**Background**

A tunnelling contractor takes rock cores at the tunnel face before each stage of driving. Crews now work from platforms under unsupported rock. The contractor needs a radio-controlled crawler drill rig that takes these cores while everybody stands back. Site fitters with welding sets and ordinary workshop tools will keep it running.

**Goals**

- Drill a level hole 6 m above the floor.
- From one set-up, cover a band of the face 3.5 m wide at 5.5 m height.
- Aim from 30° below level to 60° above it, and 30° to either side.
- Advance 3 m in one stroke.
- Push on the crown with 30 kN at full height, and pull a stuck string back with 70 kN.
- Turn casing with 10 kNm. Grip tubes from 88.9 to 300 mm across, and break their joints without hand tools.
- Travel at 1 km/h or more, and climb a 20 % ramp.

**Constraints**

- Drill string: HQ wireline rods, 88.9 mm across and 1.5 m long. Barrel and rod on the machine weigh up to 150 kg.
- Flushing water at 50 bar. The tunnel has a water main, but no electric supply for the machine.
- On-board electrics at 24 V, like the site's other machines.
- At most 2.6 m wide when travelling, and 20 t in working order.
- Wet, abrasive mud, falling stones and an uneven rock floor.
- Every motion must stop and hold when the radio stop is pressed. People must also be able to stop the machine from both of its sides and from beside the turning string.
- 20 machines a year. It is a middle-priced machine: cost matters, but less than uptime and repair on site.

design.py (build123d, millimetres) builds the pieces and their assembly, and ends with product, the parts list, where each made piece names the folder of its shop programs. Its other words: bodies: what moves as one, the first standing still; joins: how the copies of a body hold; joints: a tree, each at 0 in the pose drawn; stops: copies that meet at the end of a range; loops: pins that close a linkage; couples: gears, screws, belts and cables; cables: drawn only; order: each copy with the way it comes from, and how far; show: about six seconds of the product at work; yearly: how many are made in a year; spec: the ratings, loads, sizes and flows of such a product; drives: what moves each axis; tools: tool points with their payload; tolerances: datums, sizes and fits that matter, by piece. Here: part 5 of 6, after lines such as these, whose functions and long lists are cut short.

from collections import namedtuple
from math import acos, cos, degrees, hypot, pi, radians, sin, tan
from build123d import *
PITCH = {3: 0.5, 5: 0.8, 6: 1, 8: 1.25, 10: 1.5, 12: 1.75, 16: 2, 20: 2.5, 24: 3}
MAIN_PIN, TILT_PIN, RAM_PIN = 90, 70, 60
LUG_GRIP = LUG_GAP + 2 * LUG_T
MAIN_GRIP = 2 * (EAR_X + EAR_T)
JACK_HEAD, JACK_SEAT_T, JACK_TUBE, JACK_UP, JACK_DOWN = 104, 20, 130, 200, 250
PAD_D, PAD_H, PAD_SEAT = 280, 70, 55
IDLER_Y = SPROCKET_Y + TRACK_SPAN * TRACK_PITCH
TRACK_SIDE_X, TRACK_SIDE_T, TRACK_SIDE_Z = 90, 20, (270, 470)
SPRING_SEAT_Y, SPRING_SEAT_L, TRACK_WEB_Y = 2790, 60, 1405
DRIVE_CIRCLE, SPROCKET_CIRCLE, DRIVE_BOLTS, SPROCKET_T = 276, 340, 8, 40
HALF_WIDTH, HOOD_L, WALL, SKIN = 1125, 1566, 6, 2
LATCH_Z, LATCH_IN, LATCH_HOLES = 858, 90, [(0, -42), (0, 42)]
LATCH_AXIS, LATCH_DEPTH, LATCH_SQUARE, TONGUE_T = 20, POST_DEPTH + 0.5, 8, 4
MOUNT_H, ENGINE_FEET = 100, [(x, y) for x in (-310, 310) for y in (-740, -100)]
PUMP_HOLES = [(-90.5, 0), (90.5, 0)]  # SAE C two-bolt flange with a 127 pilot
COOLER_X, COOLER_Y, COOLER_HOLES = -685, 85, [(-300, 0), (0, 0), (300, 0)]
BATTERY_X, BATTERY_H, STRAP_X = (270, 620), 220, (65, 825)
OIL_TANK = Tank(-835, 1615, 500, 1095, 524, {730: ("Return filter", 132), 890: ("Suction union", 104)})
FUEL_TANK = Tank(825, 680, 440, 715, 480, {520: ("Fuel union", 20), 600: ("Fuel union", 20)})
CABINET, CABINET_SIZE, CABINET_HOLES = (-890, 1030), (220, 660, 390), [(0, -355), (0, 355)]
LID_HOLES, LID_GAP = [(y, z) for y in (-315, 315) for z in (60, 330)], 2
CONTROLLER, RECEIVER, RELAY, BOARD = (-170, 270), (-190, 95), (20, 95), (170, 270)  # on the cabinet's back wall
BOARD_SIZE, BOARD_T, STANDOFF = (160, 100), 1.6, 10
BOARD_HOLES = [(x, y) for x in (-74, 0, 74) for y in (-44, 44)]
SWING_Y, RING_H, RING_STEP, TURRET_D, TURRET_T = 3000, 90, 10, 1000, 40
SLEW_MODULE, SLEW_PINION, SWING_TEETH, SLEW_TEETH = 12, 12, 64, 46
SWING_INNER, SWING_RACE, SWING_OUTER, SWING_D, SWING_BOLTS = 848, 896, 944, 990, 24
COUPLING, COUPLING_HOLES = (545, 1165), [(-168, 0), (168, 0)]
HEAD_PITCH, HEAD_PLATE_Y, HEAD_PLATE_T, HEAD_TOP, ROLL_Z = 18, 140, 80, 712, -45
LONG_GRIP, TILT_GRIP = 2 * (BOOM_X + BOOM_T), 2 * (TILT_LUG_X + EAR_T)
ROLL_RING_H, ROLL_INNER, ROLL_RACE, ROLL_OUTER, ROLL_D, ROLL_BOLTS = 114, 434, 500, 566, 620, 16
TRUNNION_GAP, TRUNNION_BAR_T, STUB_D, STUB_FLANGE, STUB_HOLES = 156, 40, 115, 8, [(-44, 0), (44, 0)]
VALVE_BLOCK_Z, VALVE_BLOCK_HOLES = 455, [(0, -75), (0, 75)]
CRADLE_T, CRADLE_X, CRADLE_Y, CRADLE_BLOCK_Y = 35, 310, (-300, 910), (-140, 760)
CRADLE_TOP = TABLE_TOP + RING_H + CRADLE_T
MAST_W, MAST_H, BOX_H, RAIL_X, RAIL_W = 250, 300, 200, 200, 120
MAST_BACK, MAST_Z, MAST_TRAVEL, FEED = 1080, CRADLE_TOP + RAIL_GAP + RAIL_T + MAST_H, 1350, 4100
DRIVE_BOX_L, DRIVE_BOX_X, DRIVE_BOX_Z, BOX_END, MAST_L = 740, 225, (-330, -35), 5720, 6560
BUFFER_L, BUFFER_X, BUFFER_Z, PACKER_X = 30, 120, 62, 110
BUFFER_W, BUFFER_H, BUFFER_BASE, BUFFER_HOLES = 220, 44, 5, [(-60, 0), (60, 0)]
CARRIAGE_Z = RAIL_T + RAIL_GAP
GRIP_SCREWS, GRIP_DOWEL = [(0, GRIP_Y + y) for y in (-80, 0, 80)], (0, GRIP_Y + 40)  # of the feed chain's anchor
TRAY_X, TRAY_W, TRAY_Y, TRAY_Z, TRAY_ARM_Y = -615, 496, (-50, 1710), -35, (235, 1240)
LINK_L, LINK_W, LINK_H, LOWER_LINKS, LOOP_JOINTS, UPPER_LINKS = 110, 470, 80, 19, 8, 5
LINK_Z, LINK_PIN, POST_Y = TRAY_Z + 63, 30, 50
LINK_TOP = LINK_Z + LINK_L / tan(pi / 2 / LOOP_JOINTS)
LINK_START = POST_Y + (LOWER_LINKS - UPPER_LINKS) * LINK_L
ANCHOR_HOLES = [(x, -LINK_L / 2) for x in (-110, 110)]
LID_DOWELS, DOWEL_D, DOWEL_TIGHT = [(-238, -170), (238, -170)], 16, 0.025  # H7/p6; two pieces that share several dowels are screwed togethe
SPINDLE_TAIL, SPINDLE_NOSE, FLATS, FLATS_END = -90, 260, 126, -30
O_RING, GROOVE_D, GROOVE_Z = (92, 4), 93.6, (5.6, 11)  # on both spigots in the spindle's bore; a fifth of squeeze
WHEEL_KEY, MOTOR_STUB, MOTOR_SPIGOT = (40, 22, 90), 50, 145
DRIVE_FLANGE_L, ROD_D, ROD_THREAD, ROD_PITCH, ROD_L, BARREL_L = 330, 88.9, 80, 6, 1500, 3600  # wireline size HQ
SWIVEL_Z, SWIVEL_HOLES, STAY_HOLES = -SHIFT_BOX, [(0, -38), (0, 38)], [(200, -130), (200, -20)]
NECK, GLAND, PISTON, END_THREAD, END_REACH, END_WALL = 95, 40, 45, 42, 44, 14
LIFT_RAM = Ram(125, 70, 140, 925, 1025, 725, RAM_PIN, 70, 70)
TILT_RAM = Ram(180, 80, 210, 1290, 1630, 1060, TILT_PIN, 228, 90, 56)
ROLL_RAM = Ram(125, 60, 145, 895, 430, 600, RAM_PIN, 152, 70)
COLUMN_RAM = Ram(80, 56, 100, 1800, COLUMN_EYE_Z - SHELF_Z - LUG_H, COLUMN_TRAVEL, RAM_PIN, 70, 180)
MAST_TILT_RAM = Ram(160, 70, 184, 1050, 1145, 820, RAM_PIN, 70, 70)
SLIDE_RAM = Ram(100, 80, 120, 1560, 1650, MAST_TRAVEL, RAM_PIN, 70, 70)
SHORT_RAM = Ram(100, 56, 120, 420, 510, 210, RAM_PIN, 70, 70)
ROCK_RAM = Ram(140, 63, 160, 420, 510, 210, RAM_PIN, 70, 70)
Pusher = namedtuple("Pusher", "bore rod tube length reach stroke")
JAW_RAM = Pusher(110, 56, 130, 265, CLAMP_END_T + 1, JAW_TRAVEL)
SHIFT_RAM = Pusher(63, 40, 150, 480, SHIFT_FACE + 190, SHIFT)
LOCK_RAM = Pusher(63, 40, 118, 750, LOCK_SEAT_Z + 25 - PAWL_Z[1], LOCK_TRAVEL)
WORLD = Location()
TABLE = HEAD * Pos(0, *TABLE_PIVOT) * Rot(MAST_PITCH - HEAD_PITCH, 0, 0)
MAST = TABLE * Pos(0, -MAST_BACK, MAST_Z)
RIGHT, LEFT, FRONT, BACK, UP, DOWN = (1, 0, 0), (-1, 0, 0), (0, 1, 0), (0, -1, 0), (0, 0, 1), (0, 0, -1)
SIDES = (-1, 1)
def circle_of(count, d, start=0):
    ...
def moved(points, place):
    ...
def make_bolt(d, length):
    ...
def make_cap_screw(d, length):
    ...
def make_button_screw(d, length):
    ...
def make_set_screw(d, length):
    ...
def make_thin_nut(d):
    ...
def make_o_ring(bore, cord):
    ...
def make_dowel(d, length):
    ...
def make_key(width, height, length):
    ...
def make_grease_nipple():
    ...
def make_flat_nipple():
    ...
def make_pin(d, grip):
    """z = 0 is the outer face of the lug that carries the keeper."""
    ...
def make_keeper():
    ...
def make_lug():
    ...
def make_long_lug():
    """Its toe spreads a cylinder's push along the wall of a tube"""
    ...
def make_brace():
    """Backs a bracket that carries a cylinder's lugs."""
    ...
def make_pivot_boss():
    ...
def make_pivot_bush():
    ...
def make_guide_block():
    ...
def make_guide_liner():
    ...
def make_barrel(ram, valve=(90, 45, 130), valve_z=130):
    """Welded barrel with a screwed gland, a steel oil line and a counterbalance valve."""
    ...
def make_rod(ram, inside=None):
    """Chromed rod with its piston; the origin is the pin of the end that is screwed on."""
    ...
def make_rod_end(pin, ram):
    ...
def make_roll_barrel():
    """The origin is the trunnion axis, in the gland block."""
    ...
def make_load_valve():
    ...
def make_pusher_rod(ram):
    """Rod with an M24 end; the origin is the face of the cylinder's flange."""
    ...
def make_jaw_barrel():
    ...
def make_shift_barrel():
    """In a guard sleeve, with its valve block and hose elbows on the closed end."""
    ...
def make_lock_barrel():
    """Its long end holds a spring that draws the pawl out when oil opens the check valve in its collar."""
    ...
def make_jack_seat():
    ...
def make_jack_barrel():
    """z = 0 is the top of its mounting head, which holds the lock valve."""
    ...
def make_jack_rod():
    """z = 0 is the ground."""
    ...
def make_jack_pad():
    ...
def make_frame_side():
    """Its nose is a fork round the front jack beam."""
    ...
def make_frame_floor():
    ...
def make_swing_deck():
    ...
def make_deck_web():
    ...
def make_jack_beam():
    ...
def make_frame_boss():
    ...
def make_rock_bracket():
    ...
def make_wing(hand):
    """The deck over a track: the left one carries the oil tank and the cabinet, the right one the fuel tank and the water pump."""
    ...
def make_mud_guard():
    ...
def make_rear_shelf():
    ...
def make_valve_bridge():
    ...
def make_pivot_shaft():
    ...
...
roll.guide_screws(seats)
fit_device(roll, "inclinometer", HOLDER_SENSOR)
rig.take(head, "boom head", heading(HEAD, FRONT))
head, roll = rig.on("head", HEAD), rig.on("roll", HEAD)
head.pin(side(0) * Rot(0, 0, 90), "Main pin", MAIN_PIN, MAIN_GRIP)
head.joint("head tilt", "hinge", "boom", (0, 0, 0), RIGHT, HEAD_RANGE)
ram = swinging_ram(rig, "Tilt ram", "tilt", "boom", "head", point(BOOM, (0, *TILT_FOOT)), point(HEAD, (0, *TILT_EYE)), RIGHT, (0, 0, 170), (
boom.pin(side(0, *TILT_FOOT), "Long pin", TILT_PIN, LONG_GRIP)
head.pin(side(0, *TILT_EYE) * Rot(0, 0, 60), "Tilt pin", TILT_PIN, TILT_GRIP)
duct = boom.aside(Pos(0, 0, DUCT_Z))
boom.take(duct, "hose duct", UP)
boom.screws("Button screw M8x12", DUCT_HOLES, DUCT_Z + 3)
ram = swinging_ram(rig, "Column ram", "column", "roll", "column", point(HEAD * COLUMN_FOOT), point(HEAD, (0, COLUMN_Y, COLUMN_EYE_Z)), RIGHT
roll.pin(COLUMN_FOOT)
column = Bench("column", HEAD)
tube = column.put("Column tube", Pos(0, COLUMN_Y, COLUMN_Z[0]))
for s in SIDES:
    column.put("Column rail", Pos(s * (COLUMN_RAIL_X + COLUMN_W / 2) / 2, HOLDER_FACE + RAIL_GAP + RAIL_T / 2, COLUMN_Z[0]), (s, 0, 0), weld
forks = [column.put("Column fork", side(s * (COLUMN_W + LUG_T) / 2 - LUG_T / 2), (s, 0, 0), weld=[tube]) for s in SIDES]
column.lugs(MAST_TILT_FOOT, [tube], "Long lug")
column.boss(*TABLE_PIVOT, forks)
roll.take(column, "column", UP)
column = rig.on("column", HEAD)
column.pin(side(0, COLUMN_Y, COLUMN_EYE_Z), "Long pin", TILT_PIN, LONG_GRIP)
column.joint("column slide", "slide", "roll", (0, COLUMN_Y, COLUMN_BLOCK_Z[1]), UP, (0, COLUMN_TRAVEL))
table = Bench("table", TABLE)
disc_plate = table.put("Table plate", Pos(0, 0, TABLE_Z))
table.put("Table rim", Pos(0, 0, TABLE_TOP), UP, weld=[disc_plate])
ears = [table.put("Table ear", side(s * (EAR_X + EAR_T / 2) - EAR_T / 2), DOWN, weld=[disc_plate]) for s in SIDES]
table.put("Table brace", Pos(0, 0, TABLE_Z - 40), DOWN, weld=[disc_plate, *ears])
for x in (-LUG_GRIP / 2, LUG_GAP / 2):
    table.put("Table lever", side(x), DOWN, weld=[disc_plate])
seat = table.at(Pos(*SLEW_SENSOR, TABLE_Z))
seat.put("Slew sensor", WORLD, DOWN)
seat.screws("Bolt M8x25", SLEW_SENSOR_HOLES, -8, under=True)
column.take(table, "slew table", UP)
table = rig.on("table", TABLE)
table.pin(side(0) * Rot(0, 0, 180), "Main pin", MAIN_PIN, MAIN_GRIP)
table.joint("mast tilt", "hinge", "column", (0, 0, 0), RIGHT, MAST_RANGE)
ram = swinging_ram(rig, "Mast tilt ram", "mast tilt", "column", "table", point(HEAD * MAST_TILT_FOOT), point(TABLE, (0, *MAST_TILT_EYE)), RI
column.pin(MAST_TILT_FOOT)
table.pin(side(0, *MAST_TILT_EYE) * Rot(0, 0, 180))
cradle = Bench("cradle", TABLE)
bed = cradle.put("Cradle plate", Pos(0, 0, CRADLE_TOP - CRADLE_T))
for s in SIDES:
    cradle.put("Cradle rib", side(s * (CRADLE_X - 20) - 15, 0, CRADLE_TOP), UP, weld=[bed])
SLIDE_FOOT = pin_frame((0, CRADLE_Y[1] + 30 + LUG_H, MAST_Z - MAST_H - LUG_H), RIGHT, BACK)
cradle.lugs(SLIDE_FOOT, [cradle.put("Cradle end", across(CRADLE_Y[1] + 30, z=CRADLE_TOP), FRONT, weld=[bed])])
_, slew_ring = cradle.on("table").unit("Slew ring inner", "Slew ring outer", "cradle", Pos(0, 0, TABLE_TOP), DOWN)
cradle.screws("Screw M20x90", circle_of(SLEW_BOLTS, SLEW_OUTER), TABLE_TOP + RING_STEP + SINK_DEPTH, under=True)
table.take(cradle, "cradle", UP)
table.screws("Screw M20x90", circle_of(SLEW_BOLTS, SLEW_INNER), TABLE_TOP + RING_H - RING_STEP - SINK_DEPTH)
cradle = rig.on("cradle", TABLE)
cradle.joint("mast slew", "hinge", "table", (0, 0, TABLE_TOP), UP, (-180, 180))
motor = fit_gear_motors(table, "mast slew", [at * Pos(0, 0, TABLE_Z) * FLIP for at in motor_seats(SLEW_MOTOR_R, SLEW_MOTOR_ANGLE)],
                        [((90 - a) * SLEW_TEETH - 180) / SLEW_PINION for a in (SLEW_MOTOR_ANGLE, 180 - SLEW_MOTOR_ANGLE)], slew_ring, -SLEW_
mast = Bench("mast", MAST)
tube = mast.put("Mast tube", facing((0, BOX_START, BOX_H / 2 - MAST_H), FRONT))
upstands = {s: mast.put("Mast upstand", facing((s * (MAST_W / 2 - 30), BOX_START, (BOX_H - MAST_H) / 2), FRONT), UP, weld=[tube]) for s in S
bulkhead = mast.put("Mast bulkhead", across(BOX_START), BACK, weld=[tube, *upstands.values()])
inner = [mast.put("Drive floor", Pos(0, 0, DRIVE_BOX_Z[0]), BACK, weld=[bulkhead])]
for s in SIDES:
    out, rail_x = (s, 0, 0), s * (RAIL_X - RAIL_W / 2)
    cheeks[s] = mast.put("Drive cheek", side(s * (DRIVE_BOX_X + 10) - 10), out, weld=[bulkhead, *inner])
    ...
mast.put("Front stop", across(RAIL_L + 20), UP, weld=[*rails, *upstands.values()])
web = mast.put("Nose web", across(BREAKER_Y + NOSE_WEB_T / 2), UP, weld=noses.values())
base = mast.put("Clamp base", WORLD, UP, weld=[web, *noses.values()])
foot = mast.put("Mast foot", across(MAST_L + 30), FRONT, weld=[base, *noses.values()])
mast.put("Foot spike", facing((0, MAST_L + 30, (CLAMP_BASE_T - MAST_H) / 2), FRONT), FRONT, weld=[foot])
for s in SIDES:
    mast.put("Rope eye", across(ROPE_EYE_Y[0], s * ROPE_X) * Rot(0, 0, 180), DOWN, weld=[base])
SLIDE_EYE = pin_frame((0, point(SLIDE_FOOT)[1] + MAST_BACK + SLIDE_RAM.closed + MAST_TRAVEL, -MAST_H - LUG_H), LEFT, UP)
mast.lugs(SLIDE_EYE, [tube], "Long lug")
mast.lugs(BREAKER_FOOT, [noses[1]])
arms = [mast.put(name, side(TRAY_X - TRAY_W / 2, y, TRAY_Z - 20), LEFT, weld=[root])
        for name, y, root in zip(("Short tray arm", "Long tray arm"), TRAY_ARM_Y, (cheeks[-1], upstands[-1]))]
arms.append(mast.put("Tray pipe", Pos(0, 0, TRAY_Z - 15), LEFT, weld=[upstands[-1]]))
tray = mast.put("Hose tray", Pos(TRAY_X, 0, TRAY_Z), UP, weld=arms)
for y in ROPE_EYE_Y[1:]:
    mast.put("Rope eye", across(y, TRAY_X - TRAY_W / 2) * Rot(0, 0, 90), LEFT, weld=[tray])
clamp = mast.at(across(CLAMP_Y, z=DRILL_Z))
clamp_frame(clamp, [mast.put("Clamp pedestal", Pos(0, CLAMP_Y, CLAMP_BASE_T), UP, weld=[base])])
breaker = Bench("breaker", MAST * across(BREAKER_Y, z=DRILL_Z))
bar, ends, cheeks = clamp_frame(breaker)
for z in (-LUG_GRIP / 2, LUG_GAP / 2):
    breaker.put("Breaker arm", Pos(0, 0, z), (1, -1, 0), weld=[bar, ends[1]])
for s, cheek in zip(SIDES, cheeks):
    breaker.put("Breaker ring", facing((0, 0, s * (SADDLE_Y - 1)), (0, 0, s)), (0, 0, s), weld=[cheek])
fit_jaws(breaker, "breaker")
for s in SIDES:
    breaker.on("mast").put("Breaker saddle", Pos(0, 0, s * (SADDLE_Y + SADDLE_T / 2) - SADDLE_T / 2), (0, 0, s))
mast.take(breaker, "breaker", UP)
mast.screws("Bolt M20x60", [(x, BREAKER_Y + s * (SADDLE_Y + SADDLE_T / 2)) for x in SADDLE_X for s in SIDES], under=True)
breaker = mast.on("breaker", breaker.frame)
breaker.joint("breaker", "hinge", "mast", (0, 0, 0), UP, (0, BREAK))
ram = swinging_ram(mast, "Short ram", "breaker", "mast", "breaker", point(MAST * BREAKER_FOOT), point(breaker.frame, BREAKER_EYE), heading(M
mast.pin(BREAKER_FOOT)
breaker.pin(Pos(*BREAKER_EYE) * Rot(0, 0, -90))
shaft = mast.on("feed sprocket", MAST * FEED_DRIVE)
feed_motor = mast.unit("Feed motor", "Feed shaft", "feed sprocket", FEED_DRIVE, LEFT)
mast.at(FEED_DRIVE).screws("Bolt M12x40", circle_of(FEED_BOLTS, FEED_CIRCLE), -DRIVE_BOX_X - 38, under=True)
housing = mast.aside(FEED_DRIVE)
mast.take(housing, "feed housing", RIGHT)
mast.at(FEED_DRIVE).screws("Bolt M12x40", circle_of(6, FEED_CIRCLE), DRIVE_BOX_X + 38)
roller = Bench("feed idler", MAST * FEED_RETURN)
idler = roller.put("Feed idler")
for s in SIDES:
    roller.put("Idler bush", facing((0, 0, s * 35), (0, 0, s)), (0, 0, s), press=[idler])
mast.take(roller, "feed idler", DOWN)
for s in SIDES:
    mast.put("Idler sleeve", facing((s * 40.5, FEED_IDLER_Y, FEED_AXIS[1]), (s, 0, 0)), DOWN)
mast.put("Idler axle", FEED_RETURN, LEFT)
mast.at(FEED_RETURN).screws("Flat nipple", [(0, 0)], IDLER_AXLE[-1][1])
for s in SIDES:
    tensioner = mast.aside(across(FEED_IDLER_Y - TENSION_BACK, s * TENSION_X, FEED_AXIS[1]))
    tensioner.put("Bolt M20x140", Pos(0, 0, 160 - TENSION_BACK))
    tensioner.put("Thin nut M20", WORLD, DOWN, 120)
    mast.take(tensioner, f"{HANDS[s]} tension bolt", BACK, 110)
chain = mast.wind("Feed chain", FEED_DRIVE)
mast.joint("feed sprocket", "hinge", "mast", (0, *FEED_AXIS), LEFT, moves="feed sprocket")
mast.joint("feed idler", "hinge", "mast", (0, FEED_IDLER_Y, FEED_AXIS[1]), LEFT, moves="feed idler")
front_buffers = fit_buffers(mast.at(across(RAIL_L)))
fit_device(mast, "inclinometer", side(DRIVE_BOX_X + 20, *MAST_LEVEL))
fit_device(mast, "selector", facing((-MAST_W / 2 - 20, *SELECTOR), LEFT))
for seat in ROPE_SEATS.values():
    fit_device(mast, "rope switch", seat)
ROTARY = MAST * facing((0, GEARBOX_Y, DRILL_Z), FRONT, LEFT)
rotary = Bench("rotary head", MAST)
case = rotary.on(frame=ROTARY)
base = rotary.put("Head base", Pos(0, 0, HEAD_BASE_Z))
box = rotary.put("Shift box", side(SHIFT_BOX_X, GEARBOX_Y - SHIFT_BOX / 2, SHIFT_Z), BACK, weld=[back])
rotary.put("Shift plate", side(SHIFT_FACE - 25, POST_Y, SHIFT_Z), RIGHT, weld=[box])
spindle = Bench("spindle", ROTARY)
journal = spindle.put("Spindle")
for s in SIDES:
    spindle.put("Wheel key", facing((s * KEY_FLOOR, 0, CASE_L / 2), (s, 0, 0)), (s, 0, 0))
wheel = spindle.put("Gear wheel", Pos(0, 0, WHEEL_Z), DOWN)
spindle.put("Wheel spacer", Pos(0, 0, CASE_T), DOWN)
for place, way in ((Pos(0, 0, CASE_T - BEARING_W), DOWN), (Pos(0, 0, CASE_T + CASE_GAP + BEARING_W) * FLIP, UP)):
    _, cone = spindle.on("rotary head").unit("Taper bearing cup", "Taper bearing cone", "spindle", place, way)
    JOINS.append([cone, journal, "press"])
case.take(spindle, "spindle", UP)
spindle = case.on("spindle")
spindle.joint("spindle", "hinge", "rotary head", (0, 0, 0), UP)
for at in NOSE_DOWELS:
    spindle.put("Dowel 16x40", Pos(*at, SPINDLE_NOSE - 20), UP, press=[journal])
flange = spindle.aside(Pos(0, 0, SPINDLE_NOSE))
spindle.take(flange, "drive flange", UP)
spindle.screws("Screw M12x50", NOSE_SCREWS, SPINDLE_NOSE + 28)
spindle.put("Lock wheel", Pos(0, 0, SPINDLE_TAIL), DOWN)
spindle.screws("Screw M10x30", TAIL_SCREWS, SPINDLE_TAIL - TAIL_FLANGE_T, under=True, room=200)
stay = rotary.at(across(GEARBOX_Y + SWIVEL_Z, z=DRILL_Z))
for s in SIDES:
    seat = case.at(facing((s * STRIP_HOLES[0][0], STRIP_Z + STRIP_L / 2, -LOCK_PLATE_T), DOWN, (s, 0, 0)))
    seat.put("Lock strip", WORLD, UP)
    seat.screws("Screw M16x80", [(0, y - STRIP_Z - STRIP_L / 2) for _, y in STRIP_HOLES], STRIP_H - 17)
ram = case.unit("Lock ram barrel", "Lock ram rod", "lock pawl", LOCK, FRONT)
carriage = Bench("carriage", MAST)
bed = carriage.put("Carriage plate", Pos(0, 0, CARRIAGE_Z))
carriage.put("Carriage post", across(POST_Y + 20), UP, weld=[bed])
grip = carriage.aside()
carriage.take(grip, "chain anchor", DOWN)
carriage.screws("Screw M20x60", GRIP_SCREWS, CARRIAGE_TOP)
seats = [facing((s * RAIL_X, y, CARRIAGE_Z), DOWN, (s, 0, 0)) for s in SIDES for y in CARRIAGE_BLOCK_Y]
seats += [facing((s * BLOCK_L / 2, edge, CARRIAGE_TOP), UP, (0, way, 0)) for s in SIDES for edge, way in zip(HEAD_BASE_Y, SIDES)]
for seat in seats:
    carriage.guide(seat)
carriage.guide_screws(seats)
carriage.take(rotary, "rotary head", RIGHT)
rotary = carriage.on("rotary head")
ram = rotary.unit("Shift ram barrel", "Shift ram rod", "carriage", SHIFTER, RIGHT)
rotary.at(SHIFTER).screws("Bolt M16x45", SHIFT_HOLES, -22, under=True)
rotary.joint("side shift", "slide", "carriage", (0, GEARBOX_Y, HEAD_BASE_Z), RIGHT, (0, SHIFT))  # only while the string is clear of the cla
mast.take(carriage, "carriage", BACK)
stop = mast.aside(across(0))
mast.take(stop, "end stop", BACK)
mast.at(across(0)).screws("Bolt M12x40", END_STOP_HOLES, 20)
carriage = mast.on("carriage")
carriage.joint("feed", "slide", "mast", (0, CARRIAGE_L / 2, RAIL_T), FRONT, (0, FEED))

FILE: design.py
# Hose chain: it lies in the tray, curls up behind the mast, and ends on the carriage.
place, before = Pos(TRAY_X, LINK_START + LINK_L, LINK_Z) * Rot(0, 0, 180), "mast"
mast.put("Anchor link", place, UP)
mast.screws("Button screw M8x20", [(TRAY_X + x, LINK_START - y) for x, y in ANCHOR_HOLES], TRAY_Z, under=True)
for k in range(LOWER_LINKS + LOOP_JOINTS - 1 + UPPER_LINKS):
    name, curled = f"hose link {k + 1}", LOWER_LINKS <= k < LOWER_LINKS + LOOP_JOINTS
    place = place * Pos(0, LINK_L) * Rot(180 / LOOP_JOINTS * curled, 0, 0)
    mast.wind("Hose link", place, name)
    mast.at(place).joint(name, "hinge", before, (0, 0, 0), RIGHT, moves=name)
    before = name
seat = carriage.at(facing((-350, POST_Y, LINK_TOP), LEFT))
seat.put("Dowel 6x50", across(25, z=CHAIN_PIN_HOLE), BACK, 60, press=[seat.put("Chain pin", WORLD, UP)])
LOOPS.append({"between": [before, "carriage"], "at": point(MAST, (TRAY_X, POST_Y, LINK_TOP)), "axis": RIGHT})

# The mast goes onto the cradle with its guide blocks on its rails
seats = [facing((s * RAIL_X, y, CRADLE_TOP), UP, (s, 0, 0)) for s in SIDES for y in CRADLE_BLOCK_Y]
for seat, way in zip(seats, (BACK, BACK, FRONT, FRONT)):
    mast.on("cradle", TABLE).guide(seat, way)
cradle.take(mast, "mast", UP)
cradle.guide_screws(seats, (0, 0, 170), (800, 0, 0))
mast = rig.on("mast", MAST)
ram = swinging_ram(rig, "Slide ram", "slide", "cradle", "mast", point(TABLE * SLIDE_FOOT), point(MAST * SLIDE_EYE), RIGHT, FRONT)
cradle.pin(SLIDE_FOOT)
mast.pin(SLIDE_EYE)
mast.joint("mast slide", "slide", "cradle", (0, MAST_BACK, -MAST_H), FRONT, (-MAST_TRAVEL, 0))
stroke_ends("mast slide", (-MAST_TRAVEL, 0), ram)
drive("mast slide", ram, 125000, 140000, 50)  # forward, onto the face, where its valve section limits it to 180 bar; it draws back with half of this
string = rig.on("spindle", ROTARY * Pos(0, 0, SPINDLE_NOSE + DRIVE_FLANGE_L))
string.put("Drill rod", WORLD, UP)
string.put("Core barrel", Pos(0, 0, ROD_L), UP)


def copies(name, piece):
    return [place * piece for place in PLACES[name]]


if __name__ == "__main__":
    assembly = Compound(children=[
        *copies("Frame floor", make_frame_floor()),  # Frame floor
        *copies("Deck web", make_deck_web()),  # Deck web
        *copies("Swing deck", make_swing_deck()),  # Swing deck
        *copies("Frame side", make_frame_side()),  # Frame side
        *copies("Jack beam", make_jack_beam()),  # Jack beam
        *copies("Jack seat", make_jack_seat()),  # Jack seat
        *copies("Battery frame", make_battery_frame()),  # Battery frame
        *copies("Rear shelf", make_rear_shelf()),  # Rear shelf
        *copies("Rear frame", make_rear_frame()),  # Rear frame
        *copies("Frame boss", make_frame_boss()),  # Frame boss
        *copies("Rock bracket", make_rock_bracket()),  # Rock bracket
        *copies("Brace", make_brace()),  # Brace
        *copies("Lug", make_lug()),  # Lug
        *copies("Left wing", make_wing(-1)),  # Left wing
        *copies("Mud guard", make_mud_guard()),  # Mud guard
        *copies("Side frame", make_side_frame()),  # Side frame
        *copies("Striker", make_striker()),  # Striker
        *copies("Right wing", make_wing(1)),  # Right wing
        *copies("Pivot shaft", make_pivot_shaft()),  # Pivot shaft
        *copies("Front wall", make_front_wall()),  # Front wall
        *copies("Roof frame", make_roof_frame()),  # Roof frame
        *copies("Door post", make_door_post()),  # Door post
        *copies("Rear panel", make_rear_panel()),  # Rear panel
        *copies("Track sole", make_track_sole()),  # Track sole
        *copies("Track side", make_track_side()),  # Track side
        *copies("Spring stop", make_spring_stop()),  # Spring stop
        *copies("Track top", make_track_top()),  # Track top
        *copies("Drive plate", make_drive_plate()),  # Drive plate
        *copies("Motor guard", make_motor_guard()),  # Motor guard
        *copies("Track boss", make_track_boss()),  # Track boss
        *copies("Rock lever", make_rock_lever()),  # Rock lever
        *copies("Track bush", make_track_bush()),  # Track bush
        *copies("Grease nipple", make_grease_nipple()),  # Grease nipple
        *copies("Final drive case", make_final_drive_case()),  # Final drive case
        *copies("Final drive hub", make_final_drive_hub()),  # Final drive hub
        *copies("Bolt M16x50", make_bolt(16, 50)),  # Bolt M16x50
        *copies("Track sprocket", make_track_sprocket()),  # Track sprocket
        *copies("Bolt M16x70", make_bolt(16, 70)),  # Bolt M16x70
        *copies("Idler yoke", make_idler_yoke()),  # Idler yoke
        *copies("Idler", make_idler()),  # Idler
        *copies("Bottom roller", make_bottom_roller()),  # Bottom roller
        *copies("Bolt M16x40", make_bolt(16, 40)),  # Bolt M16x40
        *copies("Top roller", make_top_roller()),  # Top roller
        *copies("Bolt M12x25", make_bolt(12, 25)),  # Bolt M12x25
        *copies("Track", make_track()),  # Track
        *copies("Shaft cap", make_shaft_cap()),  # Shaft cap
        *copies("Rock ram barrel", make_barrel(ROCK_RAM, (90, 36, 130))),  # Rock ram barrel
        *copies("Rock ram rod", make_rod(ROCK_RAM)),  # Rock ram rod
        *copies("Short ram barrel", make_barrel(SHORT_RAM)),  # Short ram barrel
        *copies("Short ram rod", make_rod(SHORT_RAM)),  # Short ram rod
        *copies("Rod end", make_rod_end(RAM_PIN, SHORT_RAM)),  # Rod end
        *copies("Ram pin", make_pin(RAM_PIN, LUG_GRIP)),  # Ram pin
        *copies("Keeper", make_keeper()),  # Keeper
        *copies("Jack barrel", make_jack_barrel()),  # Jack barrel
        *copies("Jack rod", make_jack_rod()),  # Jack rod
        *copies("Bolt M16x120", make_bolt(16, 120)),  # Bolt M16x120
        *copies("Jack pad", make_jack_pad()),  # Jack pad
        *copies("Screw M20x50", make_cap_screw(20, 50)),  # Screw M20x50
        *copies("Grommet", make_grommet()),  # Grommet
        *copies("Stop button", make_stop_button()),  # Stop button
        *copies("Stop nut", make_stop_nut()),  # Stop nut
        *copies("Engine mount", make_engine_mount()),  # Engine mount
        *copies("Engine", make_engine()),  # Engine
        *copies("Pumps", make_pumps()),  # Pumps
        *copies("Cooler", make_cooler()),  # Cooler
        *copies("Battery", make_battery()),  # Battery
        *copies("Battery strap", make_battery_strap()),  # Battery strap
        *copies("Battery bolt", make_bolt(8, BATTERY_H + 20)),  # Battery bolt
        *copies("Oil tank base", make_tank_base(OIL_TANK)),  # Oil tank base
        *copies("Oil tank side", make_tank_side(OIL_TANK)),  # Oil tank side
        *copies("Oil tank shell", make_tank_shell(OIL_TANK)),  # Oil tank shell
        *copies("Oil tank end", make_tank_end(OIL_TANK)),  # Oil tank end
        *copies("Tank plug", make_tank_plug()),  # Tank plug
        *copies("Return filter", make_return_filter()),  # Return filter
        *copies("Suction union", make_union(90, 104)),  # Suction union
        *copies("Bolt M12x20", make_bolt(12, 20)),  # Bolt M12x20
        *copies("Fuel tank base", make_tank_base(FUEL_TANK)),  # Fuel tank base
        *copies("Fuel tank side", make_tank_side(FUEL_TANK)),  # Fuel tank side
        *copies("Fuel tank shell", make_tank_shell(FUEL_TANK)),  # Fuel tank shell
        *copies("Fuel tank end", make_tank_end(FUEL_TANK)),  # Fuel tank end
        *copies("Filler", make_filler()),  # Filler
        *copies("Breather", make_breather()),  # Breather
        *copies("Fuel union", make_union(10, 20)),  # Fuel union

        *copies("Water pump", make_water_pump()),  # Water pump
        *copies("Valve bridge", make_valve_bridge()),  # Valve bridge
        *copies("Valve bank", make_valve_bank()),  # Valve bank
        *copies("Cabinet", make_cabinet()),  # Cabinet
        *copies("Controller", make_device("controller", 150, 50)),  # Controller
        *copies("Screw M6x12", make_cap_screw(6, 12)),  # Screw M6x12
        *copies("Receiver", make_device("receiver", 100, 70)),  # Receiver
        *copies("Relay", make_device("relay", 90, 60)),  # Relay
        *copies("Standoff", make_standoff()),  # Standoff
        *copies("Distribution board", make_board()),  # Distribution board
        *copies("Screw M3x6", make_cap_screw(3, 6)),  # Screw M3x6
        *copies("Cable entry", make_cable_entry()),  # Cable entry
        *copies("Lid gasket", make_lid_gasket()),  # Lid gasket
        *copies("Cabinet lid", make_cabinet_lid()),  # Cabinet lid
        *copies("Button screw M8x12", make_button_screw(8, 12)),  # Button screw M8x12
        *copies("Inclinometer", make_device("inclinometer", 44, 32)),  # Inclinometer
        *copies("Isolator", make_device("isolator", 60, 45)),  # Isolator
        *copies("Fuse", make_device("fuse", 50, 40)),  # Fuse
        *copies("Door stop", make_door_stop()),  # Door stop
        *copies("Left door", make_left_door()),  # Left door
        *copies("Door mesh", make_door_mesh()),  # Door mesh
        *copies("Latch", make_latch()),  # Latch
        *copies("Latch handle", make_latch_handle()),  # Latch handle
        *copies("Screw M5x8", make_cap_screw(5, 8)),  # Screw M5x8
        *copies("Latch tongue", make_latch_tongue()),  # Latch tongue
        *copies("Hinge pin half", make_hinge_half(True)),  # Hinge pin half
        *copies("Hinge socket half", make_hinge_half(False)),  # Hinge socket half
        *copies("Right door", make_right_door()),  # Right door
        *copies("Side door", make_side_door()),  # Side door
        *copies("Louvre panel", make_louvre_panel()),  # Louvre panel
        *copies("Button screw M6x8", make_button_screw(6, 8)),  # Button screw M6x8
        *copies("Left shoulder", make_shoulder(-1)),  # Left shoulder
        *copies("Grille end", make_shoulder_end("grille")),  # Grille end
        *copies("Plain end", make_shoulder_end("plain")),  # Plain end
        *copies("Right shoulder", make_shoulder(1)),  # Right shoulder
        *copies("Vent end", make_shoulder_end("vent")),  # Vent end
        *copies("Fin end", make_shoulder_end("fin")),  # Fin end
        *copies("Roof channel", make_roof_channel()),  # Roof channel
        *copies("Swing ring inner", make_swing_ring_inner()),  # Swing ring inner
        *copies("Swing ring outer", make_swing_ring_outer()),  # Swing ring outer
        *copies("Screw M20x90", make_cap_screw(20, 90)),  # Screw M20x90
        *copies("Turret plate", make_turret_plate()),  # Turret plate
        *copies("Turret web", make_turret_web()),  # Turret web
        *copies("Turret cheek", make_turret_cheek()),  # Turret cheek
        *copies("Bolt M20x80", make_bolt(20, 80)),  # Bolt M20x80
        *copies("Gear motor", make_gear_motor()),  # Gear motor
        *copies("Gear motor pinion", make_gear_motor_pinion()),  # Gear motor pinion
        *copies("Boom web", make_boom_web()),  # Boom web
        *copies("Boom diaphragm", make_boom_diaphragm()),  # Boom diaphragm
        *copies("Boom side", make_boom_side()),  # Boom side
        *copies("Lift gusset", make_lift_gusset()),  # Lift gusset
        *copies("Lift wing", make_lift_wing()),  # Lift wing
        *copies("Bulkhead plate", make_bulkhead_plate()),  # Bulkhead plate
        *copies("Hose loop", make_hose_loop()),  # Hose loop
        *copies("Multi coupling", make_multi_coupling()),  # Multi coupling
        *copies("Bolt M8x25", make_bolt(8, 25)),  # Bolt M8x25
        *copies("Duct stay", make_duct_stay()),  # Duct stay
        *copies("Pivot boss", make_pivot_boss()),  # Pivot boss
        *copies("Pivot bush", make_pivot_bush()),  # Pivot bush
        *copies("Lift ram barrel", make_barrel(LIFT_RAM)),  # Lift ram barrel
        *copies("Lift ram rod", make_rod(LIFT_RAM)),  # Lift ram rod
        *copies("Main pin", make_pin(MAIN_PIN, MAIN_GRIP)),  # Main pin
        *copies("Roll plate", make_roll_plate()),  # Roll plate
        *copies("Yoke post", make_yoke_post()),  # Yoke post
        *copies("Roll yoke", make_roll_yoke()),  # Roll yoke
        *copies("Holder spacer", make_holder_spacer()),  # Holder spacer
        *copies("Holder plate", make_holder_plate()),  # Holder plate
        *copies("Holder shelf", make_holder_shelf()),  # Holder shelf
        *copies("Holder beam", make_holder_beam()),  # Holder beam
        *copies("Holder gusset", make_holder_gusset()),  # Holder gusset
        *copies("Roll ring outer", make_roll_ring_outer()),  # Roll ring outer
        *copies("Roll ring inner", make_roll_ring_inner()),  # Roll ring inner
        *copies("Screw M20x110", make_cap_screw(20, 110)),  # Screw M20x110
        *copies("Head plate", make_head_plate()),  # Head plate
        *copies("Head ear", make_head_ear()),  # Head ear
        *copies("Tilt lug", make_tilt_lug()),  # Tilt lug
        *copies("Trunnion web", make_trunnion_web()),  # Trunnion web
        *copies("Trunnion bar", make_trunnion_bar()),  # Trunnion bar
        *copies("Bolt M20x120", make_bolt(20, 120)),  # Bolt M20x120
        *copies("Roll ram barrel", make_roll_barrel()),  # Roll ram barrel
        *copies("Roll ram rod", make_rod(ROLL_RAM, inside=ROLL_RAM.closed + GLAND)),  # Roll ram rod
        *copies("Load valve", make_load_valve()),  # Load valve
        *copies("Screw M8x30", make_cap_screw(8, 30)),  # Screw M8x30
        *copies("Rear stub", make_stub(HEAD_PLATE_T)),  # Rear stub
        *copies("Bolt M10x25", make_bolt(10, 25)),  # Bolt M10x25
        *copies("Front stub", make_stub(TRUNNION_BAR_T)),  # Front stub
        *copies("Guide block", make_guide_block()),  # Guide block
        *copies("Guide liner", make_guide_liner()),  # Guide liner
        *copies("Screw M8x60", make_cap_screw(8, 60)),  # Screw M8x60
        *copies("Tilt ram barrel", make_barrel(TILT_RAM)),  # Tilt ram barrel
        *copies("Tilt ram rod", make_rod(TILT_RAM)),  # Tilt ram rod
        *copies("Tilt rod end", make_rod_end(TILT_PIN, TILT_RAM)),  # Tilt rod end
        *copies("Long pin", make_pin(TILT_PIN, LONG_GRIP)),  # Long pin
        *copies("Tilt pin", make_pin(TILT_PIN, TILT_GRIP)),  # Tilt pin
        *copies("Hose duct", make_hose_duct()),  # Hose duct
        *copies("Hose saddle", make_hose_saddle()),  # Hose saddle
        *copies("Column ram barrel", make_barrel(COLUMN_RAM, (60, 36, 130))),  # Column ram barrel
        *copies("Column ram rod", make_rod(COLUMN_RAM)),  # Column ram rod
        *copies("Column rod end", make_rod_end(TILT_PIN, COLUMN_RAM)),  # Column rod end
        *copies("Column tube", make_column_tube()),  # Column tube
        *copies("Column rail", make_column_rail()),  # Column rail
        *copies("Column fork", make_column_fork()),  # Column fork
        *copies("Long lug", make_long_lug()),  # Long lug
        *copies("Table plate", make_table_plate()),  # Table plate
        *copies("Table rim", make_table_rim()),  # Table rim
        *copies("Table ear", make_table_ear()),  # Table ear
        *copies("Table brace", make_table_brace()),  # Table brace
        *copies("Table lever", make_table_lever()),  # Table lever
        *copies("Slew sensor", make_slew_sensor()),  # Slew sensor
        *copies("Mast tilt ram barrel", make_barrel(MAST_TILT_RAM)),  # Mast tilt ram barrel
        *copies("Mast tilt ram rod", make_rod(MAST_TILT_RAM)),  # Mast tilt ram rod
        *copies("Cradle plate", make_cradle_plate()),  # Cradle plate
        *copies("Cradle rib", make_cradle_rib()),  # Cradle rib
        *copies("Cradle end", make_cradle_end()),  # Cradle end
        *copies("Slew ring inner", make_slew_ring_inner()),  # Slew ring inner
        *copies("Slew ring outer", make_slew_ring_outer()),  # Slew ring outer
        *copies("Mast tube", make_mast_tube()),  # Mast tube
        *copies("Mast upstand", make_mast_upstand()),  # Mast upstand
        *copies("Mast bulkhead", make_mast_bulkhead()),  # Mast bulkhead
        *copies("Drive floor", make_drive_floor()),  # Drive floor
        *copies("Drive cheek", make_drive_cheek()),  # Drive cheek
        *copies("Cross tube", make_cross_tube()),  # Cross tube
        *copies("Drive roof", make_drive_roof()),  # Drive roof
        *copies("Rail packer", make_rail_packer()),  # Rail packer
        *copies("Upper rail", make_upper_rail()),  # Upper rail
        *copies("Lower rail", make_lower_rail()),  # Lower rail
        *copies("Nose cheek", make_nose_cheek()),  # Nose cheek
        *copies("Tension block", make_tension_block()),  # Tension block
        *copies("Front stop", make_front_stop()),  # Front stop
        *copies("Nose web", make_nose_web()),  # Nose web
        *copies("Clamp base", make_clamp_base()),  # Clamp base
        *copies("Mast foot", make_mast_foot()),  # Mast foot
        *copies("Foot spike", make_foot_spike()),  # Foot spike
        *copies("Rope eye", make_rope_eye()),  # Rope eye
        *copies("Short tray arm", make_tray_arm(DRIVE_BOX_X + 20)),  # Short tray arm
        *copies("Long tray arm", make_tray_arm(MAST_W / 2)),  # Long tray arm
        *copies("Tray pipe", make_tray_pipe()),  # Tray pipe
        *copies("Hose tray", make_hose_tray()),  # Hose tray
        *copies("Clamp pedestal", make_clamp_pedestal()),  # Clamp pedestal
        *copies("Clamp bar", make_clamp_bar()),  # Clamp bar
        *copies("Clamp end", make_clamp_end()),  # Clamp end
        *copies("Clamp cheek", make_clamp_cheek()),  # Clamp cheek
        *copies("Jaw", make_jaw()),  # Jaw
        *copies("Jaw ram barrel", make_jaw_barrel()),  # Jaw ram barrel
        *copies("Jaw ram rod", make_pusher_rod(JAW_RAM)),  # Jaw ram rod
        *copies("Breaker arm", make_breaker_arm()),  # Breaker arm
        *copies("Breaker ring", make_breaker_ring()),  # Breaker ring
        *copies("Breaker saddle", make_breaker_saddle()),  # Breaker saddle
        *copies("Bolt M20x60", make_bolt(20, 60)),  # Bolt M20x60
        *copies("Feed sprocket", make_feed_sprocket()),  # Feed sprocket
        *copies("Feed motor", make_feed_motor()),  # Feed motor
        *copies("Feed shaft", make_feed_shaft()),  # Feed shaft
        *copies("Bolt M12x40", make_bolt(12, 40)),  # Bolt M12x40
        *copies("Feed sleeve", make_feed_sleeve()),  # Feed sleeve
        *copies("Set screw M8x10", make_set_screw(8, 10)),  # Set screw M8x10
        *copies("Feed housing", make_feed_housing()),  # Feed housing
        *copies("Ball bearing outer", make_ball_ring(True)),  # Ball bearing outer
        *copies("Ball bearing inner", make_ball_ring(False)),  # Ball bearing inner
        *copies("Feed idler", make_feed_idler()),  # Feed idler
        *copies("Idler bush", make_idler_bush()),  # Idler bush
        *copies("Idler sleeve", make_idler_sleeve()),  # Idler sleeve
        *copies("Idler axle", make_idler_axle()),  # Idler axle
        *copies("Flat nipple", make_flat_nipple()),  # Flat nipple
        *copies("Bolt M20x140", make_bolt(20, 140)),  # Bolt M20x140
        *copies("Thin nut M20", make_thin_nut(20)),  # Thin nut M20
        *copies("Feed chain", make_feed_chain()),  # Feed chain
        *copies("Buffer", make_buffer()),  # Buffer
        *copies("Selector", make_device("selector", 90, 70)),  # Selector
        *copies("Rope switch", make_device("rope switch", 44, 95)),  # Rope switch
        *copies("Head base", make_head_base()),  # Head base
        *copies("Case back", make_case_back()),  # Case back
        *copies("Case wall", make_case_wall()),  # Case wall
        *copies("Lock plate", make_lock_plate()),  # Lock plate
        *copies("Lock guide", make_lock_guide()),  # Lock guide
        *copies("Lock seat", make_lock_seat()),  # Lock seat
        *copies("Shift box", make_shift_box()),  # Shift box
        *copies("Shift plate", make_shift_plate()),  # Shift plate
        *copies("Bearing cover", make_bearing_cover()),  # Bearing cover
        *copies("Shaft seal", make_shaft_seal()),  # Shaft seal
        *copies("Cover shim", make_cover_shim()),  # Cover shim
        *copies("Screw M10x30", make_cap_screw(10, 30)),  # Screw M10x30
        *copies("Pinion bush", make_pinion_bush()),  # Pinion bush
        *copies("Spindle", make_spindle()),  # Spindle
        *copies("Wheel key", make_key(*WHEEL_KEY)),  # Wheel key
        *copies("Gear wheel", make_wheel()),  # Gear wheel
        *copies("Wheel spacer", make_wheel_spacer()),  # Wheel spacer
        *copies("Taper bearing cup", make_taper_ring(True)),  # Taper bearing cup
        *copies("Taper bearing cone", make_taper_ring(False)),  # Taper bearing cone
        *copies("Dowel 16x40", make_dowel(DOWEL_D + DOWEL_TIGHT, 40)),  # Dowel 16x40
        *copies("Case lid", make_case_lid()),  # Case lid
        *copies("Screw M12x70", make_cap_screw(12, 70)),  # Screw M12x70
        *copies("Breather plug", make_oil_plug()),  # Breather plug
        *copies("Drain plug", make_oil_plug()),  # Drain plug
        *copies("Head motor", make_head_motor()),  # Head motor
        *copies("Head motor shaft", make_head_motor_shaft()),  # Head motor shaft
        *copies("Pinion", make_pinion()),  # Pinion
        *copies("Screw M12x40", make_cap_screw(12, 40)),  # Screw M12x40
        *copies("Drive flange", make_drive_flange()),  # Drive flange
        *copies("O-ring", make_o_ring(*O_RING)),  # O-ring
        *copies("Screw M12x50", make_cap_screw(12, 50)),  # Screw M12x50
        *copies("Lock wheel", make_lock_wheel()),  # Lock wheel
        *copies("Swivel body", make_swivel_body()),  # Swivel body
        *copies("Swivel stem", make_swivel_stem()),  # Swivel stem
        *copies("Swivel stay", make_swivel_stay()),  # Swivel stay
        *copies("Screw M10x20", make_cap_screw(10, 20)),  # Screw M10x20
        *copies("Lock pawl", make_lock_pawl()),  # Lock pawl
        *copies("Lock strip", make_lock_strip()),  # Lock strip
        *copies("Screw M16x80", make_cap_screw(16, 80)),  # Screw M16x80
        *copies("Lock ram barrel", make_lock_barrel()),  # Lock ram barrel
        *copies("Lock ram rod", make_pusher_rod(LOCK_RAM)),  # Lock ram rod
        *copies("Carriage plate", make_carriage_plate()),  # Carriage plate
        *copies("Carriage post", make_carriage_post()),  # Carriage post
        *copies("Chain anchor", make_chain_anchor()),  # Chain anchor
        *copies("Screw M20x60", make_cap_screw(20, 60)),  # Screw M20x60
        *copies("Shift ram barrel", make_shift_barrel()),  # Shift ram barrel
        *copies("Shift ram rod", make_pusher_rod(SHIFT_RAM)),  # Shift ram rod
        *copies("Bolt M16x45", make_bolt(16, 45)),  # Bolt M16x45
        *copies("End stop", make_end_stop()),  # End stop
        *copies("Anchor link", make_link(True)),  # Anchor link
        *copies("Button screw M8x20", make_button_screw(8, 20)),  # Button screw M8x20
        *copies("Hose link", make_link()),  # Hose link
        *copies("Chain pin", make_chain_pin()),  # Chain pin
        *copies("Dowel 6x50", make_dowel(6, 50)),  # Dowel 6x50
        *copies("Slide ram barrel", make_barrel(SLIDE_RAM)),  # Slide ram barrel
        *copies("Slide ram rod", make_rod(SLIDE_RAM)),  # Slide ram rod
        *copies("Drill rod", make_drill_rod()),  # Drill rod
        *copies("Core barrel", make_core_barrel()),  # Core barrel
    ])

# ---- What each piece is ----
TEAL, GREY, DARK, BLACK = "#0e7c86 paint", "#c4c7cc paint", "#34373c paint", "#141518 paint"
S355, DC01, CRMO, BRONZE = "structural steel S355", "steel DC01", "alloy steel 42CrMo4", "phosphor bronze"
WEAR, CASE_STEEL = "wear steel 450 HB", "case-hardening steel 16MnCr5"


def made(material, finish, names):
    return {name: {"folder": name.lower().replace(" ", "_"), "material": material, "finish": finish} for name in names.split(", ")}


def bought(title, kg, finish, *threads, material="steel"):
    return {"bought": title, "grams": round(1000 * kg), "finish": finish, "material": material} | ({"threads": sum(threads, [])} if threads else {})


def thread(d, points, z0, z1, on=WORLD, male=False, pitch=None):
    return [{"male": male, "d": d, "pitch": pitch or PITCH[d], "from": point(on, (*p, z0)), "to": point(on, (*p, z1))} for p in points]


def stud(d, z0, z1, pitch=None):
    return thread(d, CENTRE, z0, z1, male=True, pitch=pitch)


def unit(title, fixed, moving):
    return {name: bought(title, *rest) for name, *rest in (fixed, moving)}


def cylinder(name, ram, barrel_kg, rod_kg, finish, *ports):
    valve = "" if name == "Roll ram" else ", with return spring and pilot-operated check valve" if name == "Lock ram" else ", with counterbalance valve"
    sensor = " and stroke sensor (24 V 0.05 A, CAN)" if name in ("Column ram", "Slide ram") else ""
    title = f"hydraulic cylinder {ram.bore}/{ram.rod} x {ram.stroke}, 280 bar{valve}{sensor}"
    end = stud(24, ram.reach, ram.reach + 32) if isinstance(ram, Pusher) else stud(ram.thread, -END_REACH - ram.thread, -END_REACH, 2)
    return unit(title, (f"{name} barrel", barrel_kg, finish, *ports), (f"{name} rod", rod_kg, "chrome", end))


CENTRE = [(0, 0)]
PIECES = {
    **made(S355, TEAL, "Frame floor, Deck web, Swing deck, Frame side, Jack beam, Jack seat, Rear shelf, Rear frame, Frame boss, Rock bracket, Brace, Lug, Left wing, Right wing, "
           "Mud guard, Side frame, Striker, Door stop, Pivot shaft, Front wall, Roof frame, Shaft cap, Jack pad, Battery frame, Battery strap, Valve bridge"),
    **made(S355, TEAL, "Track sole, Track side, Track top, Spring stop, Drive plate, Motor guard, Track boss, Rock lever"),
    **made(S355, TEAL, "Turret plate, Turret web, Turret cheek, Boom web, Boom diaphragm, Boom side, Lift gusset, Lift wing, Bulkhead plate, Hose loop, Duct stay, Pivot boss"),
    **made(S355, TEAL, "Head plate, Head ear, Tilt lug, Trunnion web, Trunnion bar, Roll plate, Yoke post, Roll yoke, Holder spacer, Holder plate, Holder shelf, "
           "Holder beam, Holder gusset, Guide block, Keeper"),
    **made(S355, TEAL, "Column tube, Column rail, Column fork, Long lug, Table plate, Table rim, Table ear, Table brace, Table lever, Cradle plate, Cradle rib, Cradle end"),
    **made(S355, GREY, "Door post, Oil tank base, Oil tank side, Oil tank shell, Oil tank end, Fuel tank base, Fuel tank side, Fuel tank shell, Fuel tank end"),
    **made(S355, GREY, "Mast tube, Mast upstand, Mast bulkhead, Drive floor, Drive cheek, Cross tube, Drive roof, Rail packer, Upper rail, Lower rail, Nose cheek, Nose web, "
           "Tension block, Front stop, End stop, Clamp base, Mast foot, Foot spike, Short tray arm, Long tray arm, Tray pipe, Feed housing"),
    **made(S355, GREY, "Clamp pedestal, Clamp bar, Clamp end, Clamp cheek, Breaker arm, Breaker ring, Breaker saddle, Carriage plate, Carriage post, Rope eye"),
    **made(S355, GREY, "Head base, Case back, Case wall, Case lid, Bearing cover, Lock plate, Lock guide, Lock seat, Lock strip, Shift box, Shift plate, Swivel stay"),
    **made(S355, "steel", "Feed sleeve, Idler sleeve, Wheel spacer"),
    **made(DC01, GREY, "Left door, Right door, Side door, Rear panel, Louvre panel, Left shoulder, Right shoulder, Grille end, Plain end, Vent end, Fin end, "
           "Roof channel, Cabinet lid"),
    **made(DC01, DARK, "Door mesh"),
    **made(S355, "zinc steel", "Latch tongue"),
    **made(DC01, "#5c5e66 paint", "Hose tray"),
    **made(DC01, BLACK, "Hose duct"),
    **made(S355, BLACK, "Hose saddle"),
    **made(CRMO, "blackened steel", "Main pin, Long pin, Tilt pin, Ram pin, Rear stub, Front stub, Idler axle, Chain pin, Jaw, Feed sprocket, Feed idler"),
    **made(CRMO, "steel", "Spindle, Drive flange"),
    **made(CASE_STEEL, "steel", "Gear wheel, Pinion"),
    **made(WEAR, DARK, "Track sprocket"),
    **made(CRMO, GREY, "Lock pawl, Lock wheel"),
    **made(DC01, "steel", "Cover shim"),
    **made(BRONZE, "bronze", "Pivot bush, Track bush, Pinion bush, Idler bush, Guide liner"),
    **made("FR4", "green plastic", "Distribution board"),

    **{name: {"bought": f"{standard} {name.split()[-1]}"} for name in PLACES for kind, standard in (
        ("Bolt M", "ISO4017"), ("Screw M", "ISO4762"), ("Button screw M", "ISO7380"), ("Set screw M", "ISO4026"), ("Thin nut M", "ISO4035"), ("Dowel 6", "ISO2338")) if name.startswith(kind)},
    "O-ring": {"bought": "ORING {}x{}".format(*O_RING), "material": "rubber NBR"},
    "Dowel 16x40": bought("hardened dowel pin as ISO 8734, press-fit class, 16 p6 x 40", 0.062, "steel"),

    **unit("track final drive: two-speed piston motor, brake and planetary gearbox 54:1, 18 kNm",
           ("Final drive case", 105, DARK, thread(16, circle_of(DRIVE_BOLTS, DRIVE_CIRCLE), -110, -74)),
           ("Final drive hub", 75, DARK, thread(16, circle_of(DRIVE_BOLTS, SPROCKET_CIRCLE), -20, -60))),
    **unit("track idler with yoke, recoil spring and grease tensioner",
           ("Idler yoke", 60, DARK, *[thread(16, [(SPRING_SEAT_Y - IDLER_Y, 0)], s * TRACK_SIDE_X, s * (TRACK_SIDE_X - 36)) for s in SIDES]), ("Idler", 75, DARK)),
    "Bottom roller": bought("sealed track roller, pitch 140", 19, DARK),
    "Top roller": bought("sealed carrier roller, pitch 140", 7, DARK),
    "Track": bought("track chain 6720 mm long, pitch 140, with triple grouser shoes 300 wide", 520, "#26272b paint"),
    **unit(f"hydraulic jack cylinder 110/90 x {JACK_UP + JACK_DOWN}, 200 bar, with lock valve",
           ("Jack barrel", 60, TEAL), ("Jack rod", 32, "chrome", thread(20, CENTRE, PAD_SEAT, PAD_SEAT + 36))),
    **cylinder("Short ram", SHORT_RAM, 24, 9, TEAL),
    **cylinder("Rock ram", ROCK_RAM, 35, 13, TEAL),
    **cylinder("Lift ram", LIFT_RAM, 41, 29, TEAL),
    **cylinder("Tilt ram", TILT_RAM, 124, 63, TEAL),
    **cylinder("Roll ram", ROLL_RAM, 68, 28, TEAL, thread(8, moved(VALVE_BLOCK_HOLES, Pos(0, -VALVE_BLOCK_Z)), -ROLL_RAM.tube / 2 - 6, 7 - ROLL_RAM.tube / 2, across(0))),
    **cylinder("Column ram", COLUMN_RAM, 59, 14, TEAL),
    **cylinder("Mast tilt ram", MAST_TILT_RAM, 74, 34, TEAL),
    **cylinder("Slide ram", SLIDE_RAM, 60, 59, GREY),
    **cylinder("Jaw ram", JAW_RAM, 15, 8, GREY),
    **cylinder("Shift ram", SHIFT_RAM, 55, 10, GREY),
    **cylinder("Lock ram", LOCK_RAM, 42, 3.4, GREY),
    **{name: bought(f"bushed rod end M{ram.thread} x 2, for a pin of {pin}, {ram.eye} wide", kg, TEAL, thread(ram.thread, CENTRE, -END_REACH - ram.thread, 4 - END_REACH, pitch=2))
       for name, pin, ram, kg in (("Rod end", RAM_PIN, SHORT_RAM, 5.5), ("Tilt rod end", TILT_PIN, TILT_RAM, 7), ("Column rod end", TILT_PIN, COLUMN_RAM, 11))},
    "Load valve": bought("double counterbalance valve, 350 bar, flanged", 3, DARK),
    **unit(f"slewing ring, crossed rollers, 990 x 90, inner teeth {SWING_TEETH} of module {SLEW_MODULE}",
           ("Swing ring inner", 96, DARK), ("Swing ring outer", 82, DARK, thread(20, circle_of(SWING_BOLTS, SWING_OUTER), RING_H, RING_H - 48))),
    **unit("slewing ring, two rows of rollers, 620 x 114, without teeth",
           ("Roll ring outer", 83, DARK, thread(20, circle_of(ROLL_BOLTS, ROLL_OUTER), 0, 48)), ("Roll ring inner", 63, DARK)),
    **unit(f"slewing ring, crossed rollers, 570 x 90, outer teeth {SLEW_TEETH} of module {SLEW_MODULE}", ("Slew ring inner", 37, DARK), ("Slew ring outer", 56, DARK)),
    **unit("slewing drive: orbital motor 315 cm3 at 200 bar with multiturn encoder (24 V 0.05 A, CAN), brake and planetary gearbox 18:1, 14 kNm", ("Gear motor", 68, TEAL), ("Gear motor pinion", 15, "steel")),
    **unit("feed drive: piston motor 80 cm3 with encoder, brake and planetary gearbox 30:1, 9.5 kNm, shaft ISO 14 10 x 72 x 82", ("Feed motor", 58, GREY), ("Feed shaft", 14, "steel")),
    **unit("two-speed orbital motor 630 / 315 cm3, 2 kNm at 225 bar, with spring brake 1.6 kNm and speed pickup, shaft ISO 14 8 x 52 x 58", ("Head motor", 47, GREY), ("Head motor shaft", 5, "steel")),
    **unit("deep groove ball bearing 6214-2RS", ("Ball bearing outer", 0.5, "steel"), ("Ball bearing inner", 0.6, "steel")),
    **unit("taper roller bearing 32030", ("Taper bearing cup", 1.6, "steel"), ("Taper bearing cone", 4.7, "steel")),
    **unit("weld-on lift-off hinge 20 x 144", ("Hinge pin half", 0.22, GREY), ("Hinge socket half", 0.17, GREY)),
    **unit("quarter-turn latch in a dish 116 x 98, with a spring detent at both ends",
           ("Latch", 0.45, GREY, thread(5, LATCH_HOLES, 0, 6.5)), ("Latch handle", 0.2, GREY, thread(6, CENTRE, 0.2 - LATCH_DEPTH - TONGUE_T, 14.2 - LATCH_DEPTH - TONGUE_T))),
    **unit("flushing swivel for water, 70 bar, stainless inside", ("Swivel body", 7.5, GREY, thread(10, SWIVEL_HOLES, 0, 24)), ("Swivel stem", 4.2, "steel")),
    "Chain anchor": bought("anchor block for roller chain 32B-1, with two connecting pins", 14, "blackened steel", thread(20, GRIP_SCREWS, CARRIAGE_Z, CARRIAGE_Z - 38)),
    "Feed chain": bought("roller chain 32B-1, 228 links", 118, "blackened steel"),
    "Hose link": bought("link of a closed energy chain, 470 x 80, pitch 110", 1.1, "#17181b plastic", material="PA6-GF30"),
    "Anchor link": bought("end bracket of an energy chain, 470 x 80", 2, "#17181b plastic", thread(8, [(x, -y) for x, y in ANCHOR_HOLES], TRAY_Z + 3 - LINK_Z, TRAY_Z + 23 - LINK_Z),
                          material="PA6-GF30"),
    "Engine": bought("six-cylinder diesel engine 180 kW, with 24 V starter, 28 V 100 A alternator, air cleaner and silencer", 780, DARK, thread(16, PUMP_HOLES, 0, 30, across(0))),
    "Engine mount": bought("rubber engine mount 110 x 100, M16", 1.8, BLACK, stud(16, 0, -22), thread(16, CENTRE, MOUNT_H, MOUNT_H - 28)),
    "Pumps": bought("two load-sensing piston pumps 100 cm3, 280 bar, and a gear pump, SAE C", 135, DARK),
    "Cooler": bought("cooler for coolant and hydraulic oil, 130 kW, with a fan of 2.5 m3/s on a hydraulic motor of 7 kW, and its speed valve 24 V 1.2 A", 95, BLACK, thread(12, COOLER_HOLES, 0, 25), material="aluminium"),
    "Water pump": bought("triplex water pump 100 l/min, 50 bar, with hydraulic motor and relief valve", 85, DARK),
    "Return filter": bought("weld-in return filter 400 l/min, 10 um, with shut-off valve", 7, DARK),
    "Selector": bought("hydraulic selector valve for three functions, solenoids 24 V 1.2 A", 7.5, DARK),
    "Valve bank": bought("load-sensing valve bank, eight proportional sections, solenoids 24 V 0.8 A", 70, DARK),
    "Multi coupling": bought("bulkhead block of 18 hose couplings", 10, TEAL, thread(8, COUPLING_HOLES, 0, -20)),
    "Battery": bought("starter battery 12 V 110 Ah", 29, "black plastic", material="PP"),
    "Battery bolt": bought("hold-down bolt M8 x 240", 0.1, "zinc steel", stud(8, -BATTERY_H + 20, -BATTERY_H - 20)),
    "Filler": bought("weld-in filler neck with cap", 0.9, GREY),
    "Breather": bought("weld-in tank breather", 0.5, GREY),
    "Suction union": bought("weld-in hose union, bore 90", 0.9, GREY),
    "Fuel union": bought("weld-in hose union, bore 10", 0.1, GREY),
    "Tank plug": bought("weld-in boss with vented filler plug G 1", 0.27, GREY),
    "Cabinet": bought("steel cabinet 660 x 390 x 220 with mounting plate", 24, GREY, thread(8, LID_HOLES, 0, 12, side(-CABINET_SIZE[0] / 2 - LID_GAP)),
                      thread(6, device_holes("controller", CONTROLLER) + device_holes("receiver", RECEIVER) + device_holes("relay", RELAY), 0, 12, side(CABINET_SIZE[0] / 2 - 12)),
                      thread(3, moved(BOARD_HOLES, Pos(*BOARD)), 0, 9, side(CABINET_SIZE[0] / 2 - 12))),
    "Lid gasket": bought("self-adhesive foam gasket 12 x 3", 0.015, "black rubber", material="foam"),
    "Cable entry": bought("split cable entry with strain relief, for eleven cables", 0.2, "black rubber", material="rubber EPDM"),
    "Isolator": bought("battery isolator switch 24 V 500 A", 0.5, "red plastic", material="PA6-GF30"),
    "Fuse": bought("fuse holder with bolt-in fuse 24 V 50 A", 0.2, "black plastic", material="PA6-GF30"),
    "Controller": bought("mobile machine controller 24 V 25 A, 48 valve outputs, CAN", 1.4, "black plastic", material="aluminium"),
    "Receiver": bought("radio remote receiver 24 V 0.3 A, CAN, with stop contacts", 1, "yellow plastic", material="PA6-GF30"),
    "Relay": bought("safety relay with contactor 24 V 30 A", 0.5, "red plastic", material="PA6-GF30"),
    "Inclinometer": bought("two-axis inclinometer 24 V 0.05 A, CAN", 0.2, "black plastic", material="aluminium"),
    "Slew sensor": bought("inductive switch for the slew's zero, range 5, 24 V 0.05 A, on its bracket", 1.2, GREY),
    "Standoff": bought("hexagon standoff M3 x 10, male and female", 0.002, "brass", stud(3, 0, -6), thread(3, CENTRE, STANDOFF, STANDOFF - 7), material="brass"),
    "Stop button": bought("emergency stop button 22 mm, 40 mm head, 2 NC, 24 V 6 A", 0.07, "red plastic", stud(22, 0, -18, 1.5), material="PA6"),
    "Rope switch": bought("rope-pull stop switch IEC 60947-5-5, latching, for a rope on either end, 2 NC, 24 V 6 A, with its ropes and tensioners", 0.6, "red plastic", material="PA6-GF30"),
    "Stop nut": bought("panel nut M22 x 1.5", 0.004, "black plastic", thread(22, CENTRE, -WALL, -WALL - 7, pitch=1.5), material="PA6"),
    "Grease nipple": bought("grease nipple DIN 71412 M10", 0.008, "zinc steel", stud(10, 0, -6)),
    "Flat nipple": bought("flat grease nipple DIN 3404 M16 x 1.5", 0.03, "zinc steel", stud(16, 0, -8, 1.5)),
    "Drain plug": bought("magnetic screw plug M20 with sealing ring", 0.09, "zinc steel", stud(20, 0, -14)),
    "Breather plug": bought("filler plug M20 with breather valve", 0.09, "zinc steel", stud(20, 0, -14)),
    "Grommet": bought("edge grommet for a hole of 140 in plate 6", 0.04, "black rubber", material="rubber EPDM"),
    "Buffer": bought(f"buffer rail {BUFFER_W} x {BUFFER_H} x {BUFFER_L}, polyurethane 90 Shore A on a steel base, 350 J, 100 kN", 0.65, "black rubber", material="rubber"),
    "Shaft seal": bought("radial shaft seal 150 x 180 x 15", 0.15, "black rubber", material="rubber NBR"),
    "Drill rod": bought("wireline drill rod HQ, 1.5 m", 17.5, "steel", thread(ROD_THREAD, CENTRE, 0, 48, pitch=ROD_PITCH), stud(ROD_THREAD, ROD_L, ROD_L + 45, ROD_PITCH)),
    "Core barrel": bought("wireline core barrel HQ for 3 m of core, with a crown of diamond cutters", 88, "steel", thread(ROD_THREAD, CENTRE, 0, 48, pitch=ROD_PITCH)),
    "Wheel key": bought("parallel key DIN 6885 A {} x {} x {}, 42CrMo4".format(*WHEEL_KEY), 0.56, "steel"),
}
PIECES["Chain pin"]["threads"] = stud(20, -5, -32)
PIECES["Carriage post"]["threads"] = thread(20, [(0, 0)], 0, 36, side(-350, LINK_TOP, 20))

# ---- Hoses and harness
CABLES, FEED_LANE = [], 2


def via(body, frame, *points):
    return [(body, Vector(point(frame, p))) for p in points]


def carrier(*points):
    return via("frame", WORLD, *points)


def at_ram(name, *points):
    return via(f"{name} barrel", RAMS[name], *points)
